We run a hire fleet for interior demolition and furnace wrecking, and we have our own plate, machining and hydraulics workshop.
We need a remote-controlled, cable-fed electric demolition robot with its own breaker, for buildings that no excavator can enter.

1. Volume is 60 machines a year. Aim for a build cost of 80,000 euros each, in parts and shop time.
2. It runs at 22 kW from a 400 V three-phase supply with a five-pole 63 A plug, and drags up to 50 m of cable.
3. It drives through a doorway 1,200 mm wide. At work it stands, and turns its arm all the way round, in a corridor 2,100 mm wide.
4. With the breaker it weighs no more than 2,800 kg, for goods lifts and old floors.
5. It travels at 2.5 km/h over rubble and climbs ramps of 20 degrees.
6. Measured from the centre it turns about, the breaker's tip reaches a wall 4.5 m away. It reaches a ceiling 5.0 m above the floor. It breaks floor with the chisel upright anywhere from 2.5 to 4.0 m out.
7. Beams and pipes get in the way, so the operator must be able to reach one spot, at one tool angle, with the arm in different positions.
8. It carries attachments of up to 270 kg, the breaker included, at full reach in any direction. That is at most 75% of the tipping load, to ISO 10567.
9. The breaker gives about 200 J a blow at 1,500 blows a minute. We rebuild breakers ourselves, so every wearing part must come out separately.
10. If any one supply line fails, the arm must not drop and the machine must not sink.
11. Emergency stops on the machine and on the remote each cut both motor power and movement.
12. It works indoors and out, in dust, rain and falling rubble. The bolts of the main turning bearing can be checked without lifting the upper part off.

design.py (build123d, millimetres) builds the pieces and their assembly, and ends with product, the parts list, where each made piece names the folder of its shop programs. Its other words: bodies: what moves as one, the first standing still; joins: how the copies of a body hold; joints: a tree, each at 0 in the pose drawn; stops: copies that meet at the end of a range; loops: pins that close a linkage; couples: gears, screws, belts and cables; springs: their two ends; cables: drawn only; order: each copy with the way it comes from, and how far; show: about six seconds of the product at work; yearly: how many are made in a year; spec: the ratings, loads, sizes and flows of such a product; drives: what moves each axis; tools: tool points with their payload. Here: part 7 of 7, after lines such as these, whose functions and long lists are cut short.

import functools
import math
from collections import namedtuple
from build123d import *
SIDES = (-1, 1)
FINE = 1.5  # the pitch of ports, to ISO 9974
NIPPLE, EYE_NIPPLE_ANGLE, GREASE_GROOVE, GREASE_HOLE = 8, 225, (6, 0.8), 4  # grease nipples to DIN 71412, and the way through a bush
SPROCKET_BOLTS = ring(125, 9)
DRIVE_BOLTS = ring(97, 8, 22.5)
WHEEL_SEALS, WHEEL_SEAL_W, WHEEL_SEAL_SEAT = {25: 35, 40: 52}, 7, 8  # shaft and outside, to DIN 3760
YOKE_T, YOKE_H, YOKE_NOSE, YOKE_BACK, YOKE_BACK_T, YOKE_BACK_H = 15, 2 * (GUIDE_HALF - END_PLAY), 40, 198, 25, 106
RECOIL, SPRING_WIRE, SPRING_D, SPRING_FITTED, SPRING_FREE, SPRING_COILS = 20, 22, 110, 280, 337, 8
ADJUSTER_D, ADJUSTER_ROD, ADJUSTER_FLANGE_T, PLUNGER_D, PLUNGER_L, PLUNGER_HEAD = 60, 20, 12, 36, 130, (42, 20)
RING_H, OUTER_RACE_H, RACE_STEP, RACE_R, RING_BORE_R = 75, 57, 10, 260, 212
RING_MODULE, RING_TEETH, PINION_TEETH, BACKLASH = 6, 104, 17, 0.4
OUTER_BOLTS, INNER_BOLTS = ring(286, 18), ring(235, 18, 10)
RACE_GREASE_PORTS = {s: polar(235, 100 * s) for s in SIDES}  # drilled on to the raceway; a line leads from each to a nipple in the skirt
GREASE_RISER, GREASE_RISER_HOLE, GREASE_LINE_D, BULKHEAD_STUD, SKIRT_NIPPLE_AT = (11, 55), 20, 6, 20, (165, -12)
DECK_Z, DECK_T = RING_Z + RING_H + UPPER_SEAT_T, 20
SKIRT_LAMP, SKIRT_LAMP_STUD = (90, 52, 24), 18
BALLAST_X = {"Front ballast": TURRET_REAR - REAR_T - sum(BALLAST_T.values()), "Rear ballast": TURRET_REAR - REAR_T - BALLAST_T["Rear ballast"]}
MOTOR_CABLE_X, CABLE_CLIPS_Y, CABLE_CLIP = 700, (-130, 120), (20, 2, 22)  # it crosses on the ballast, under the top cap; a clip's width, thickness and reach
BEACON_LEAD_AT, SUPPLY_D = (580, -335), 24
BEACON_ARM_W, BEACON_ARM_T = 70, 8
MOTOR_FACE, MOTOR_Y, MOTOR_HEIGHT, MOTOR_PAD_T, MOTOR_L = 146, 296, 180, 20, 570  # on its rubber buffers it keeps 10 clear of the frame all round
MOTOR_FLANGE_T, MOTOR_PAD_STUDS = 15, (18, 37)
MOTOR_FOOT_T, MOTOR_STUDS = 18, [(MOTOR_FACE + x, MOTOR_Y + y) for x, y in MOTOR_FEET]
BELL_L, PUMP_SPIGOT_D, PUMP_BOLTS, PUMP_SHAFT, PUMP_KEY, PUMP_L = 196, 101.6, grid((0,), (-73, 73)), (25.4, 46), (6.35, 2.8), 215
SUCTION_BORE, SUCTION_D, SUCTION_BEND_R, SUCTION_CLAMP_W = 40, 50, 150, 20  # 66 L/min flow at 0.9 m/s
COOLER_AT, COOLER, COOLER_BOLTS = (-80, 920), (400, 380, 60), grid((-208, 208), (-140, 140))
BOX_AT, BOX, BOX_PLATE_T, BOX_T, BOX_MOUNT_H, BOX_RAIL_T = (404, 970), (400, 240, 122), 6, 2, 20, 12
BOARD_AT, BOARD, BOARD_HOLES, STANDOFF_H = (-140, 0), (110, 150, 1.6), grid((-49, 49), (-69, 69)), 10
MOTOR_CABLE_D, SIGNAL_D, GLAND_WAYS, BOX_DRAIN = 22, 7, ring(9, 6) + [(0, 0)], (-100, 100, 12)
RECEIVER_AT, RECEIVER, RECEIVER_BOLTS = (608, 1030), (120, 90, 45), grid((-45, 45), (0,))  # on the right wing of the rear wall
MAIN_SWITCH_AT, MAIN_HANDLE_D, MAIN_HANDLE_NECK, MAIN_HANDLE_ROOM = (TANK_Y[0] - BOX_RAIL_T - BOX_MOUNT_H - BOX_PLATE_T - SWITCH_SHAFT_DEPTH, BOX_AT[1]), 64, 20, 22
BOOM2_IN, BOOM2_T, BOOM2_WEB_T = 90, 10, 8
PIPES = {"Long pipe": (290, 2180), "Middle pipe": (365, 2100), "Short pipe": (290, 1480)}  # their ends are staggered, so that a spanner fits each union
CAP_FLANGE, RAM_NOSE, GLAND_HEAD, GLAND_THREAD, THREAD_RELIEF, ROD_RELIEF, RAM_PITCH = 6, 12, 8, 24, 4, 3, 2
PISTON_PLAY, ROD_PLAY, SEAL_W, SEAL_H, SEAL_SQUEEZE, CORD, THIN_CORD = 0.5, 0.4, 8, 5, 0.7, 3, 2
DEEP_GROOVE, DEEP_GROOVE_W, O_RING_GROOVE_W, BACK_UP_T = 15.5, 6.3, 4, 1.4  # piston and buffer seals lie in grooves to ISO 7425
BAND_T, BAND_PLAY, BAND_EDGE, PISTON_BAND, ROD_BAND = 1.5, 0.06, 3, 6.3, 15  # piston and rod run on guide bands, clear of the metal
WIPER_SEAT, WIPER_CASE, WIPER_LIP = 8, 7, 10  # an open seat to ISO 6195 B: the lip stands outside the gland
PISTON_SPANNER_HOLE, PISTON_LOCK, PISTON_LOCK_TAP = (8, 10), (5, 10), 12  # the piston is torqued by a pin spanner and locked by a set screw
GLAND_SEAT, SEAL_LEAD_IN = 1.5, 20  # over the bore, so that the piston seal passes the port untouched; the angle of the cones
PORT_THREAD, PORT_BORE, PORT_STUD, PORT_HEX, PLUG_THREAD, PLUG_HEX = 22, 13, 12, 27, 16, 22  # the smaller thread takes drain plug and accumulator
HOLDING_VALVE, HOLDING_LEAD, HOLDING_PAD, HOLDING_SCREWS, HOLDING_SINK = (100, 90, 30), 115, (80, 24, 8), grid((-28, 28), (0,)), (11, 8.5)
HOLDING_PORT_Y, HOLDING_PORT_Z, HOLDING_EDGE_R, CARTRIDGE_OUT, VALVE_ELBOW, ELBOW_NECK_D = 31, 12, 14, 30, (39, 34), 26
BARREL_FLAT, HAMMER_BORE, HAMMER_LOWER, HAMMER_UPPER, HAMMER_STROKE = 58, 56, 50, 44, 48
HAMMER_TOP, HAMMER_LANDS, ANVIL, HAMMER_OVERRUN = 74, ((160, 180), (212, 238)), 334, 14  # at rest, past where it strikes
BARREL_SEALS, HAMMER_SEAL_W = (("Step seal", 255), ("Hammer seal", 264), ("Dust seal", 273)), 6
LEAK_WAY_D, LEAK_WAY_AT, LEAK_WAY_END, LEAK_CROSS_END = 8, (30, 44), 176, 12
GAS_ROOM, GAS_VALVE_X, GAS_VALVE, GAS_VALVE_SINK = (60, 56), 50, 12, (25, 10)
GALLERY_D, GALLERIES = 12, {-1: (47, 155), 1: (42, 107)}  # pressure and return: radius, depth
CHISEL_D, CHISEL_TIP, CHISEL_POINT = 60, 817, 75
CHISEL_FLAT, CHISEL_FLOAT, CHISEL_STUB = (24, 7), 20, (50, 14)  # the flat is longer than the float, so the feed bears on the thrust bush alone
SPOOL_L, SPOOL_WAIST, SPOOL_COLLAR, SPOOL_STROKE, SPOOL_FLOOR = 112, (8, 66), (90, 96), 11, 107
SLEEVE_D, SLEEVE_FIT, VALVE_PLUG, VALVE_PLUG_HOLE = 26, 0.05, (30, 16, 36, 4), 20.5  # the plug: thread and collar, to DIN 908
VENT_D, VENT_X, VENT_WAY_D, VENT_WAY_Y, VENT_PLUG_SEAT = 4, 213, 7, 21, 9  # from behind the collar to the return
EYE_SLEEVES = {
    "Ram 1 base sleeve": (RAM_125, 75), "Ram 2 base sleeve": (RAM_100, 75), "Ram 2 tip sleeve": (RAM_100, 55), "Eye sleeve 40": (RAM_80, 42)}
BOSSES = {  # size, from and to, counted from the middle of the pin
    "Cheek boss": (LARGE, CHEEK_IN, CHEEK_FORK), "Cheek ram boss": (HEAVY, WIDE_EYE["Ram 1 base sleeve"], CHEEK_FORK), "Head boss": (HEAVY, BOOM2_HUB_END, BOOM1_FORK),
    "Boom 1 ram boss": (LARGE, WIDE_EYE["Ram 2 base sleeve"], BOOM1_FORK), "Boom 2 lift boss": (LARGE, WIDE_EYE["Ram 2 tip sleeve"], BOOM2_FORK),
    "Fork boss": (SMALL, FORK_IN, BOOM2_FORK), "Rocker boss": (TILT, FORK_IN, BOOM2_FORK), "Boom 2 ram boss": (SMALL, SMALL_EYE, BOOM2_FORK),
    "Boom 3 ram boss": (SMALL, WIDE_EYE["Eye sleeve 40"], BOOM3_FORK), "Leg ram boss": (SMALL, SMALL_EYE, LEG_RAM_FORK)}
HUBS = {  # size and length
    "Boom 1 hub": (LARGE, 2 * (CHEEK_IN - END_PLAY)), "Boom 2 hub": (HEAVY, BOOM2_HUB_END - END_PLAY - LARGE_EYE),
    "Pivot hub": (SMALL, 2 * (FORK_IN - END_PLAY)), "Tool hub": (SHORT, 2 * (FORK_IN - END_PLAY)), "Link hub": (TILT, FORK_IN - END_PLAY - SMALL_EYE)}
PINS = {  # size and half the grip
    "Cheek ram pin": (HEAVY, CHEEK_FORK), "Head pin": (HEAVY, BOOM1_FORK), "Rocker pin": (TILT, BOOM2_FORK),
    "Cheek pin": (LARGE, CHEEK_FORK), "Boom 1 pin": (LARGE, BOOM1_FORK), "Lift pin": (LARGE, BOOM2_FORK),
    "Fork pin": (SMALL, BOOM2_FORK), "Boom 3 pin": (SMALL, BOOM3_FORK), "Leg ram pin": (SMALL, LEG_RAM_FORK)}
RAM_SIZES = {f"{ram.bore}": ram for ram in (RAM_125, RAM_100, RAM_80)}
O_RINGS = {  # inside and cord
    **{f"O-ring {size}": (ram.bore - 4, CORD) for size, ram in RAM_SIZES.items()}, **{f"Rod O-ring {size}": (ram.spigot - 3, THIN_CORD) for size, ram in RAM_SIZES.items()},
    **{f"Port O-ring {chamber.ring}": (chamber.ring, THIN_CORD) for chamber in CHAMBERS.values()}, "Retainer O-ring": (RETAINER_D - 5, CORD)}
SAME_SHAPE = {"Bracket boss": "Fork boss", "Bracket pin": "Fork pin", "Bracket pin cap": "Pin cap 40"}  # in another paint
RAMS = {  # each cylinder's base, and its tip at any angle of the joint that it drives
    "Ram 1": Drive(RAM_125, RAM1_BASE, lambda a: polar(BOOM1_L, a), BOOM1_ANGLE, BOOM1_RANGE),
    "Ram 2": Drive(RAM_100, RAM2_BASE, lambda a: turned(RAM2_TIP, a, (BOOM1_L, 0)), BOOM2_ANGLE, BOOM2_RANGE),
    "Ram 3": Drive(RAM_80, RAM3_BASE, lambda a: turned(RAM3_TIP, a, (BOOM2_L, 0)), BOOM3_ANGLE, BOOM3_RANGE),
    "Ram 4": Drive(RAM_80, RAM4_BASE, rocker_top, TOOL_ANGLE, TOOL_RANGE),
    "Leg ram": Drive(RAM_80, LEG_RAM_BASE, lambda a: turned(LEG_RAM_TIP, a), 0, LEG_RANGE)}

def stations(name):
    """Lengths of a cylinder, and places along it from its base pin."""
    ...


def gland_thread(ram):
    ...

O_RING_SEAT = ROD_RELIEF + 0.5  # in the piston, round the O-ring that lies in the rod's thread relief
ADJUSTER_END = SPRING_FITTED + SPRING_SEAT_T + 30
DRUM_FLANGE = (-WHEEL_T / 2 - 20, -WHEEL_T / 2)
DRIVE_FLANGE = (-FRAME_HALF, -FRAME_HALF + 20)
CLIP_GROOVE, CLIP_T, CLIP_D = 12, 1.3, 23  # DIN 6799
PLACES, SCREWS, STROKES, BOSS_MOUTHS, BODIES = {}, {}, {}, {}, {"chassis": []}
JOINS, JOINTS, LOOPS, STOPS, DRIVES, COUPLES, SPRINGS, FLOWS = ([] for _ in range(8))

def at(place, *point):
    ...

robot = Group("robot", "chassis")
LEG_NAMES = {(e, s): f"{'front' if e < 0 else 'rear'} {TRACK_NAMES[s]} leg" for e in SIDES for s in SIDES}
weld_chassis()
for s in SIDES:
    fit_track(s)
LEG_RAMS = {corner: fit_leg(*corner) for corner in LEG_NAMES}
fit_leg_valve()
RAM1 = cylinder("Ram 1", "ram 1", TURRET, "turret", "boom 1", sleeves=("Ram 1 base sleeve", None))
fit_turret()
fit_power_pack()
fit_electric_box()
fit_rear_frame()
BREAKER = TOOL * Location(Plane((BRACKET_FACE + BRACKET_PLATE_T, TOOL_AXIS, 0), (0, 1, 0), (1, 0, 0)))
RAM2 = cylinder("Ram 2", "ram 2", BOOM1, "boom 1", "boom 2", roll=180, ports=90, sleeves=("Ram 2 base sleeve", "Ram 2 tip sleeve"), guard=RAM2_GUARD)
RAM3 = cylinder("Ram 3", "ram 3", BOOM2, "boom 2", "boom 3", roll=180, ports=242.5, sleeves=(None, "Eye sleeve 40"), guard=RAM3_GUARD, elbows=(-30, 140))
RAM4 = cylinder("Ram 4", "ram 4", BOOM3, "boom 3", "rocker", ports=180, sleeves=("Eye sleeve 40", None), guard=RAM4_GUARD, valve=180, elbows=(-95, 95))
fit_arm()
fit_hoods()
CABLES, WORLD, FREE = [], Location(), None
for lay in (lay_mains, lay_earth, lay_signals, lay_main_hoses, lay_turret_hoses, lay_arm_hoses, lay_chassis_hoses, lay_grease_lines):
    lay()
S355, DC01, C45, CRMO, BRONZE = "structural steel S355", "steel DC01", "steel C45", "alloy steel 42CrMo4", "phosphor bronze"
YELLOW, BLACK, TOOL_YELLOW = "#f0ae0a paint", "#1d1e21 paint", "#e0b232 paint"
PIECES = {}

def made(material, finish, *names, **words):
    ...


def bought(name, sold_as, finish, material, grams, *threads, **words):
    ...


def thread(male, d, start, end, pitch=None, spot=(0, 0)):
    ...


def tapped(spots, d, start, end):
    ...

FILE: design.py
made(S355, BLACK, "Chassis side", "Chassis top", "Belly plate", "Chassis end", "Neck", "Cross member", "Leg bracket", "Bracket floor", "Lower ring seat",
     "Service cover", "Outer web", "Inner web", "Frame top", "Spring wall", "Grease hatch", "Eye pad", "Idler", "Idler hub", "Yoke arm", "Yoke back",
     "Upper ring seat", "Cheek", "Cheek boss", "Cheek ram boss", "Left skirt", "Right skirt", "Left skirt front", "Right skirt front", "Left sill", "Right sill",
     *BALLAST_X, "Corner ballast", "Rear wall", "Top cap", "Cable holder", "Beacon arm", "Tank base", "Tank wall", "Tank back", "Tank side", "Tank lid", "Suction stub", "Box rail",
     "Bracket cheek", "Bracket plate", "Guard spacer", "Rod guard", "Tilt guard", "Lift guard", "Ram eye 70", "Ram eye 55", "Ram eye 50", "Ram eye 40", *EYE_SLEEVES, "Port boss",
     "Pinion guard", "Pinion guard floor", "Ring guard", "Hood rest", "Wing block", "Spring seat", "Tank flange", "Tank cover",
     "Tilt guard spacer", "Valve pad", "Frame floor", "Hose fence", "Comb cover", "Anchor pad", "Anchor plate")
made("acetal (POM)", "black plastic", "Guard slide 100", "Guard slide 80", "Side liner", "Top liner", "Floor liner", "Hose comb")
made(S355, BLACK, "Deck", threads=tapped(MOTOR_STUDS, 12, DECK_T, 0))
made(S355, YELLOW, "Leg side", "Leg roof", "Leg floor", "Leg cap", "Leg cover", "Foot", "Foot lug", "Leg guard", "Guard strap", "Hood tab",
     "Boom 1 side", "Boom 1 front", "Boom 1 back", "Boom 1 tube", "Boom 2 side", "Boom 2 top", "Boom 2 bottom", "Boom 3 side", "Boom 3 doubler", "Boom 3 top", "Boom 3 bottom",
     "Saddle", "Clamp plate", "Hose block", "Rocker", "Link plate", "Link web", "Pin cap 70", "Pin cap 55", "Pin cap 50", "Pin cap 40",
     *(name for name in (*BOSSES, *HUBS) if name not in PIECES))
made("mild steel S235", YELLOW, *PIPES)
made("mild steel S235", BLACK, "Base port pipe")
made(DC01, YELLOW, "Left hood", "Right hood", "Left hood wall", "Right hood wall", "Left side panel", "Right side panel")
made(DC01, "light grey paint", "Box wall", "Box cover")
made("mild steel S235", "light grey paint", "Box plate", "Box top", "Box rim")
made(S355, TOOL_YELLOW, "Breaker flange", "Case side", "Case top", "Case floor", "Nose plate", "Gusset", "Wear plate", "Port doubler", "Nipple guard")
made(C45, TOOL_YELLOW, "Valve block")
made(CRMO, YELLOW, *PINS, "Foot pin")
made(CRMO, "blackened steel", "Roller axle", "Idler axle", "Back head", "Front head", "Breaker barrel", "Seal retainer", "Hammer", "Thrust bush", "Tool bush", "Chisel", "Tool pin", "Spool", "Spool sleeve")
made(C45, BLACK, "Roller")
made("wear steel 450 HB", BLACK, "Sprocket")
made("spring steel", BLACK, "Recoil spring")
made(BRONZE, "bronze", "Bush 70", "Bush 55", "Bush 50", "Bush 40", "Roller bush", "Idler bush", "Thrust washer 25", "Thrust washer 40", "Wear pad")
made("rubber NBR", "black rubber", "Buffer", "Nose buffer", "Tank gasket")
made("foam", "black rubber", "Box seal")
made("FR4", "green", "Controller board")
PIECES["Short bush 40"] = PIECES["Idler bush"]
for name, shape in SAME_SHAPE.items():
    PIECES[name] = {**PIECES[shape], "finish": BLACK if PIECES[shape]["finish"] == YELLOW else YELLOW}
for size, ram in RAM_SIZES.items():
    head = RAM_NOSE + ram.gland
    made(S355, BLACK, f"Ram cap {size}")
    made("ductile iron", BLACK, f"Gland {size}", threads=[thread(True, gland_thread(ram), head - GLAND_THREAD + THREAD_RELIEF, head - THREAD_RELIEF, RAM_PITCH)])
    made("ductile iron", "cast iron", f"Piston {size}", threads=[thread(False, ram.spigot, 0, ram.piston - O_RING_SEAT, RAM_PITCH)])
    bought(f"Piston seal {size}", f"piston seal ISO 7425-1, {ram.bore} x {ram.bore - DEEP_GROOVE} x {DEEP_GROOVE_W}, 50 MPa: polyurethane 72 Shore D on an energiser", "blue rubber", "TPU", ram.bore // 7)
    bought(f"Buffer seal {size}", f"rod buffer seal ISO 7425-2, {ram.rod} x {ram.rod + DEEP_GROOVE} x {DEEP_GROOVE_W}, 50 MPa: polyurethane with an acetal back-up ring", "blue rubber", "TPU", 8)
    bought(f"Rod seal {size}", f"rod seal {ram.rod} x {ram.rod + 2 * SEAL_H} x {SEAL_W - 1}, 50 MPa: polyurethane U-ring with an acetal back-up ring", "blue rubber", "TPU", 8)
    bought(f"Wiper {size}", f"rod wiper ISO 6195 B, {ram.rod} x {ram.rod + 2 * SEAL_H} x {WIPER_CASE}/{WIPER_LIP}, polyurethane in a steel case", "blue rubber", "TPU", 12)
    bought(f"Back-up ring {size}", f"back-up ring for a bore of {ram.bore + GLAND_SEAT}, {BACK_UP_T} thick, polyurethane 60 Shore D", "white plastic", "TPU", 1)
    for piece, d, groove in (("Piston band", ram.bore, PISTON_BAND), ("Rod band", ram.rod, ROD_BAND)):
        bought(f"{piece} {size}", f"guide strip {groove - 0.2:.1f} x {BAND_T}, resin-bonded fabric, cut for a diameter of {d}", "#6b4a2b plastic", "phenolic laminate", 4, flexible=True)
for name, (inside, cord) in O_RINGS.items():
    PIECES[name] = {"bought": f"ORING {inside}x{cord}", "material": "rubber NBR"}
for name, (ram, *_) in RAMS.items():
    length = stations(name).tube_end - stations(name).tube_start
    made(S355, BLACK, f"{name} tube", threads=[thread(False, gland_thread(ram), length - GLAND_THREAD + THREAD_RELIEF, length, RAM_PITCH)])
    made(S355, "chrome", f"{name} rod", threads=[thread(True, ram.spigot, 0, ram.piston - ROD_RELIEF, RAM_PITCH)])
    made("mild steel S235", BLACK, f"{name} pipe")
for name, (standard, d, length) in SCREWS.items():
    PIECES[name] = {"bought": f"{standard} M{d}x{length}", "finish": "blackened steel" if standard == "ISO4762" else "zinc steel"}
    if standard == "flanged":
        bought(name, f"flanged button screw ISO 7380-2, M{d} x {length}", "blackened steel", "steel", 4, thread(True, d, 0, -length))
for d in (8, 12, 16, 20):
    PIECES[f"Lock nut M{d}"] = {"bought": f"ISO7040 M{d}"}
PIECES["Piston set screw, thread lock"] = {"bought": "ISO4026 M{}x{}".format(*PISTON_LOCK)}
PIECES["Clinch nut"] = {"bought": "CLINCH M6"}
PIECES["E-clip"] = {"bought": f"DIN6799 {CLIP_GROOVE}"}

TRAVEL_DRIVE = "hydraulic travel drive: piston motor 18 cm3, planetary gearbox 37:1, spring brake 60 N m, face seals"

ADJUSTER = "grease cylinder for a track, bore 42, with check valve, spring flange and tie rod"
LASHING_RING = "weld-on lashing ring 30 kN, forged, with its strap"
SLEW_RING = f"slewing bearing, four-point ball, 636 x 424 x 75, outer teeth module {RING_MODULE}, lip seals, two axial grease ports"
SLEW_DRIVE = "hydraulic slew drive: orbital motor 250 cm3 with holding brake 900 N m and pinion"
UNION = "rotary union, 6 oil passages DN12 and a drain, with slip ring and absolute slew encoder"
MAIN_MOTOR = "induction motor 400 V 22 kW 1470 rpm, IEC 180 B35, IP55, with thermistors"
PUMP = "axial piston pump 45 cm3, load sensing with power limiter, SAE B, with port flanges and a hose tail of 40"
bought("Rubber track", "rubber track 230 x 48 x 70, steel cord", "#222325 rubber", "rubber NR", 48000)
bought("Travel motor", TRAVEL_DRIVE, BLACK, "cast iron", 14000, *tapped(DRIVE_BOLTS, 12, *DRIVE_FLANGE))
bought("Travel hub", TRAVEL_DRIVE, BLACK, "cast iron", 17000, *tapped(SPROCKET_BOLTS, 12, *DRUM_FLANGE[::-1]))
bought("Track adjuster", ADJUSTER, "zinc steel", "steel", 5400, thread(True, ADJUSTER_ROD, SPRING_FITTED + 5, ADJUSTER_END))
bought("Adjuster plunger", ADJUSTER, "chrome", "steel", 1150, thread(True, ADJUSTER_ROD, 0, 2 - YOKE_BACK_T))
bought("Eye strap", LASHING_RING, BLACK, S355, 130)
bought("Tie-down eye", LASHING_RING, "#d8491c paint", "steel", 280)
for d, outside in WHEEL_SEALS.items():
    bought(f"Wheel seal {d}", f"shaft seal with dust lip DIN 3760 AS {d} x {outside} x {WHEEL_SEAL_W}, NBR", "black rubber", "rubber NBR", d // 4)
bought("Leg valve", "solenoid valve block, 4 sections of 50 L/min, ports M22 x 1.5, 24 V 20 W, CAN", "dark grey paint", "steel", 9500)
bought("Holding valve", "double counterbalance valve 35 MPa, 60 L/min, cross-piloted 4:1, steel body with two ports M22 x 1.5 and two cutting-ring unions for a pipe of 16", BLACK, "steel", 2100,
       *({"male": False, "d": PORT_THREAD, "pitch": FINE, "from": [-HOLDING_VALVE[0] / 2, s * HOLDING_PORT_Y, HOLDING_PORT_Z],
          "to": [PORT_STUD + 3 - HOLDING_VALVE[0] / 2, s * HOLDING_PORT_Y, HOLDING_PORT_Z]} for s in SIDES))
bought("Banjo eye", "weld-on banjo eye 22 for a pipe of 16, bore 12, 35 MPa", BLACK, S355, 110)
bought("Pipe clamp", "pipe clamp DIN 3015 for three pipes of 16, one half", "#e8b020 plastic", "PP", 24)
bought("Grease nipple", "grease nipple DIN 71412 A, M8", "zinc steel", "steel", 4, thread(True, NIPPLE, 0, -5.5))
bought("Stop pin", "spring pin ISO 8752, 10 x 100", "blackened steel", "spring steel", 38)
bought("Keeper pin", "spring pin ISO 8752, 6 x 16", "blackened steel", "spring steel", 2)
bought("Outer race", SLEW_RING, "blackened steel", CRMO, 38000)
bought("Inner race", SLEW_RING, "blackened steel", CRMO, 34000, *tapped(INNER_BOLTS, 16, RING_H, RING_H - 40), *tapped(RACE_GREASE_PORTS.values(), NIPPLE, RING_H, RING_H - 12))
bought("Grease riser", "grease line extension M8 x 55, with a swivel union for a tube of 6", "zinc steel", "steel", 45, thread(True, NIPPLE, 0, -8))
bought("Bulkhead nipple", "bulkhead grease nipple DIN 71412 A, M8, with a union for a tube of 6", "zinc steel", "steel", 14, thread(True, NIPPLE, 0, -BULKHEAD_STUD))
bought("Slew drive", SLEW_DRIVE, BLACK, "cast iron", 24000)
bought("Slew pinion", SLEW_DRIVE, "blackened steel", "case-hardening steel 16MnCr5", 5000)
bought("Union housing", UNION, BLACK, "ductile iron", 9500)
bought("Union spindle", UNION, "steel", "steel", 10000)
bought("Motor", MAIN_MOTOR, "#2f5c8a paint", "cast iron", 160000)
bought("Motor shaft", MAIN_MOTOR, "steel", "steel", 7800)
bought("Motor pad", "bonded rubber buffer 50 x 20 with two studs M12", "black rubber", "rubber NR", 140,
       thread(True, 12, 0, -MOTOR_PAD_STUDS[0]), thread(True, 12, MOTOR_PAD_T, MOTOR_PAD_T + MOTOR_PAD_STUDS[1]))
bought("Coupling", "jaw coupling, size 42, bores 48 and 25.4, with spider", "steel", "steel", 4600)
bought("Bell housing", f"bell housing 350 to SAE B, {BELL_L} long", "aluminium", "aluminium A356", 4900, *tapped(PUMP_BOLTS, 12, BELL_L, BELL_L - 22))
bought("Pump", PUMP, "dark grey paint", "cast iron", 23000)
bought("Pump shaft", PUMP, "steel", "steel", 600)
bought("Suction hose", f"suction hose SAE 100 R4, {SUCTION_BORE} x {SUCTION_D}, wire helix, NBR", "black rubber", "rubber NBR", 750)
bought("Suction clamp", f"heavy worm-drive hose clip 40 to 60, band {SUCTION_CLAMP_W}", "stainless steel", "stainless steel 304", 45)
bought("Return filter", "tank-top return filter 10 um, 100 L/min, with clogging switch", "aluminium", "aluminium A356", 1600)
bought("Breather", "filler breather M20", "black plastic", "PA6", 90, thread(True, 20, 0, -10))
bought("Level switch", "oil level and temperature sensor 24 V, M20", "brass", "brass C360", 250, thread(True, 20, 0, -10))
bought("Oil cooler", "oil cooler 8 kW with fan 24 V 120 W", "dark grey paint", "aluminium 3003-H14", 13000, *tapped(COOLER_BOLTS, 8, 0, 14))
bought("Valve bank", "proportional valve bank, 9 sections with ports M22 x 1.5, load sensing, CAN actuators 24 V 8 W, pressure sensor", "dark grey paint", "cast iron", 42000)
bought("Box mount", "rubber mount 26 x 20, M8", "black rubber", "rubber NR", 35, thread(True, 8, 0, -10), thread(False, 8, BOX_MOUNT_H, BOX_MOUNT_H - 12))
bought("Handle shaft", "extension shaft for a rotary handle, square ends of 5", "zinc steel", "steel", 65)
bought("Shaft grommet", "push-in sealing grommet 13.5 x 8, IP67", "black rubber", "rubber EPDM", 2)
bought("Main switch handle", "padlockable rotary handle with floating shaft coupling, IP65, M22 x 1", "black plastic", "PA6", 60, thread(True, 22, 0, -MAIN_HANDLE_NECK, 1))
bought("Main breaker", "circuit breaker and main switch 400 V 63 A, curve D, 3 poles, isolating to IEC 60947-2, with side rotary drive", "light grey plastic", "PA6-GF30 V0", 500)
bought("Control fuse", "fuse holder 400 V, 2 poles, with fuses gG 4 A", "light grey plastic", "PA6-GF30 V0", 130)
bought("Earth stud", "welding earth stud M6 with nut and serrated washer", "zinc steel", "steel", 9)
bought("Box drain", "push-in drain and breather plug 12, with membrane, IP66", "black rubber", "rubber EPDM", 2)
bought("Contactor", "contactor 400 V 50 A with overload and phase relay and a mirror contact, coil 24 V 5 W", "dark grey plastic", "PA6-GF30 V0", 1200)
bought("Power supply", "power supply 400 V to 24 V 480 W", "aluminium", "aluminium 5052-H32", 1300)
bought("Safety relay", "two-channel safety relay 24 V 2 W", "red plastic", "PA6-GF30 V0", 200)
bought("Standoff", "hexagon standoff M4 x 10, male and female", "brass", "brass C360", 4, thread(True, 4, 0, -BOX_PLATE_T), thread(False, 4, STANDOFF_H, STANDOFF_H - 8))
for name, insert in (("Supply gland", f"one cable of {SUPPLY_D}"), ("Motor gland", f"one cable of {MOTOR_CABLE_D}"), ("Signal gland", f"{len(GLAND_WAYS)} cables of {SIGNAL_D}")):
    bought(name, f"cable gland M40 x 1.5, IP68, with seal ring and a sealing insert for {insert}", "black plastic", "PA6", 50, thread(True, 40, 0, -13, 1.5))
bought("Gland nut", "gland lock nut M40 x 1.5", "black plastic", "PA6", 6, thread(False, 40, 0, 7, 1.5))
bought("Cable grip", "cable grommet for tube 50 x 4", "black rubber", "rubber EPDM", 60)
bought("Cable clamp", f"heavy strain-relief clamp with a ribbed bore, for a cable of {SUPPLY_D}, one half", "aluminium", "aluminium 6061-T6", 220)
bought("Cable clip", f"rubber-lined P-clip DIN 3016, {MOTOR_CABLE_D} x {CABLE_CLIP[0]}", "zinc steel", "steel", 20)
bought("Grommet", "push-in cable grommet 13.5 x 7", "black rubber", "rubber EPDM", 2)
bought("Radio receiver", "radio remote receiver 24 V 3 W, CAN, two stop contacts", "dark grey plastic", "PA6-GF30", 600,
       *tapped(RECEIVER_BOLTS, 6, 0, 12))
bought("Aerial", "whip aerial 433 MHz", "black plastic", "PA6", 60, thread(True, 12, 0, -20))
bought("Stop button", "emergency stop button, two break contacts, 22 mm", "#8c1410 plastic", "PA6", 80, thread(True, 22, 0, -20, 1))
bought("Stop button nut", "panel nut M22 x 1", "black plastic", "PA6", 4, thread(False, 22, 0, 8, 1))
bought("Beacon", "LED beacon 24 V 6 W", "#f2591a plastic", "PC", 250, thread(True, 8, 0, -BEACON_ARM_T))
bought("Work lamp", "round LED work lamp 24 V 27 W", "#8b8d84 paint", "aluminium A380", 900, thread(True, 12, 0, -20))
bought("Skirt lamp", "LED lamp 24 V 18 W", "#8e9294 paint", "aluminium A380", 250, thread(True, 8, 0, -SKIRT_LAMP_STUD))
bought("Boom grommet", "push-in cable grommet 32 x 7, for plate of 8", "black rubber", "rubber EPDM", 12)
bought("Boom lamp", "LED spot lamp 24 V 10 W", BLACK, "aluminium A380", 150, thread(True, 8, 0, -BOOM2_WEB_T))
for name, grams in (("Supply plug", 700), ("Supply socket", 400)):
    bought(name, "inline plug and socket 400 V 63 A, 5 poles, IP67", "#2a2b2d plastic", "PA6", grams)
PORT_END, PLUG_END = (thread(True, d, 0, -PORT_STUD, FINE) for d in (PORT_THREAD, PLUG_THREAD))
bought("Hose union", "hose union M22 x 1.5, bore 12, with seal ring", "zinc steel", "steel", 140, PORT_END)
bought("Banjo bolt", "hollow banjo bolt M22 x 1.5, bore 13, with two seal rings", "blackened steel", "steel", 100, PORT_END)
bought("Valve elbow", "adjustable hose elbow on a swivel stud M22 x 1.5, bore 12, with seal ring", "zinc steel", "steel", 310, PORT_END)
bought("Drain plug", "magnetic drain plug M16 x 1.5, with seal ring", "zinc steel", "steel", 40, PLUG_END)
bought("Sight glass", "oil sight glass M22 x 1.5, with seal ring", "aluminium", "aluminium 6061-T6", 25, PORT_END)
bought("Pipe union", "cutting-ring union ISO 8434-1 for a pipe of 16, with the hose's swivel nut and ferrule", "zinc steel", "steel", 210)
bought("Breaker elbow", "adjustable hose elbow M22 x 1.5, bore 12, with seal ring and flat-face coupling DN12", "zinc steel", "steel", 460, PORT_END)
bought("Valve plug", "plug DIN 908, M30 x 1.5, with seal ring", "zinc steel", "steel", 100, thread(True, VALVE_PLUG[0], 0, -VALVE_PLUG[1], FINE))
bought("Accumulator", "breaker diaphragm accumulator 0.1 L, nitrogen 4 MPa, with seal ring", TOOL_YELLOW, "steel", 1800, PLUG_END)
bought("Gas valve", "nitrogen charging valve M12 x 1.5, with seal ring", "zinc steel", "steel", 24, thread(True, GAS_VALVE, 0, -PORT_STUD, FINE))
for d in (GALLERY_D, LEAK_WAY_D, VENT_WAY_D):
    bought(f"Expander plug {d}", f"sealing expander plug {d} x {d + 1}", "zinc steel", "steel", d**3 // 170)
for d in (HAMMER_UPPER, HAMMER_LOWER):
    size = f"{d} x {d + 2 * SEAL_H} x {HAMMER_SEAL_W - 1}"
    bought(f"Hammer seal {d}", f"breaker U-seal {size}, polyurethane", "blue rubber", "TPU", 5)
    bought(f"Step seal {d}", f"breaker step seal {size}, PTFE ring on an NBR energiser", "#6b4a2b rubber", "rubber NBR", 6)
for d in (HAMMER_LOWER, CHISEL_D):
    bought(f"Dust seal {d}", f"breaker dust wiper {d} x {d + 2 * SEAL_H} x {HAMMER_SEAL_W - 1}, polyurethane", "blue rubber", "TPU", 5)


def pose(moves):
    """Angles of booms and legs become strokes of their cylinders."""
    return dict(STROKES[joint](value) if joint in STROKES else (joint, value) for joint, value in moves.items())


product = {
    "name": "Remote-controlled demolition robot",
    "yearly": 60,
    "pieces": PIECES,
    "bodies": BODIES,
    "joins": JOINS,
    "joints": JOINTS,
    "stops": STOPS,
    "loops": LOOPS,
    "couples": COUPLES,
    "springs": SPRINGS,
    "drives": DRIVES,
    "tools": [{"on": "Bracket plate-1", "at": at(BREAKER, 0, 0, 0), "payload_kg": 270}],
    # Stability: on its legs, over the side at full reach, it tips at 360 kg with the tank empty; the rating is 75% of that, to ISO 10567.
    # Breaker: about 200 J and 1500 blows a minute on 36 L/min. Nitrogen at 1.8 MPa behind the hammer makes it work at 11 to 15 MPa; its valve section is set to 16.
    # Oil: tank, pump, valve bank, cylinders and motors, cooler, filter, tank. The bank signals its load to the pump; pump and rotary union drain to the tank.
    # Lines: each cylinder takes up to 45 L/min and the breaker 36, through hoses DN12, pipes 16 x 2 and ports M22 x 1.5.
    # Rail 400 V, three phases, 45 A: trailing cable, 63 A plug, cable clamp, gland of the box, main breaker with its handle on the rear wall; by the contactor to the pump motor, which starts direct
    # against an unloaded pump, and by the control fuse to the power supply.
    # Earth: the cables' protective cores end on a stud of the box plate; leads from a second stud bond the box cover and the deck.
    # Rail 24 V, 20 A: power supply to the controller board, whose fuses feed valves (10 A), fan (7.5 A), lamps (5 A), beacon (2 A), and receiver, sensors and safety relay (2 A).
    # Stop button and the receiver's two stop contacts, in series (rear gland): safety relay; one of its channels drops the contactor, the other the valves' supply.
    # Valve bank, 9 CAN actuators and pressure sensor, 3 A: valve output and CAN of the board, front gland. It drives all cylinders, both tracks, slew and breaker.
    # Leg valve, 3.5 A, and slew encoder: valve output and CAN, front gland, through the slip ring.
    # Fan 5 A, work lamp and beacon 1.4 A (rear gland), skirt and boom lamps 2 A (front gland): switched outputs of the board.
    # Oil level, oil temperature and filter switch (rear gland) and the motor's thermistors (front gland): inputs of the board.
    # Brakes of tracks and slew are lifted by their motors' oil.
    "cables": CABLES,
    "order": robot.steps,
    "show": [
        {"move": pose({"slew": 30, "boom 1": -45, "boom 2": -6, "boom 3": 30, "tilt": -45, "pump": 720}), "seconds": 1.7},
        {"move": pose({"boom 1": -58, "boom 2": -3.3, "boom 3": 18, "tilt": -22, "hammer": HAMMER_STROKE, "chisel": CHISEL_FLOAT, "pump": 1080}), "seconds": 0.8},
        *({"move": {"hammer": lift, "spool": SPOOL_STROKE * (lift == HAMMER_STROKE)}, "seconds": 0.15} for lift in (HAMMER_OVERRUN, HAMMER_STROKE) * 3),
        {"move": pose({"slew": 0, "boom 1": 0, "boom 2": -25, "boom 3": 0, "tilt": -80, "hammer": 0, "chisel": 0, "pump": 1800}), "seconds": 1.6},
        {"move": pose({**{name: 70 for name in LEG_NAMES.values()}, "left track": 180, "right track": 180, "pump": 2520}), "seconds": 1.5}],
    "spec": {"grams": 2530000,
             "volts": 400, "watts": 22000, "use": "vehicle, outdoor", "flows": FLOWS},
}
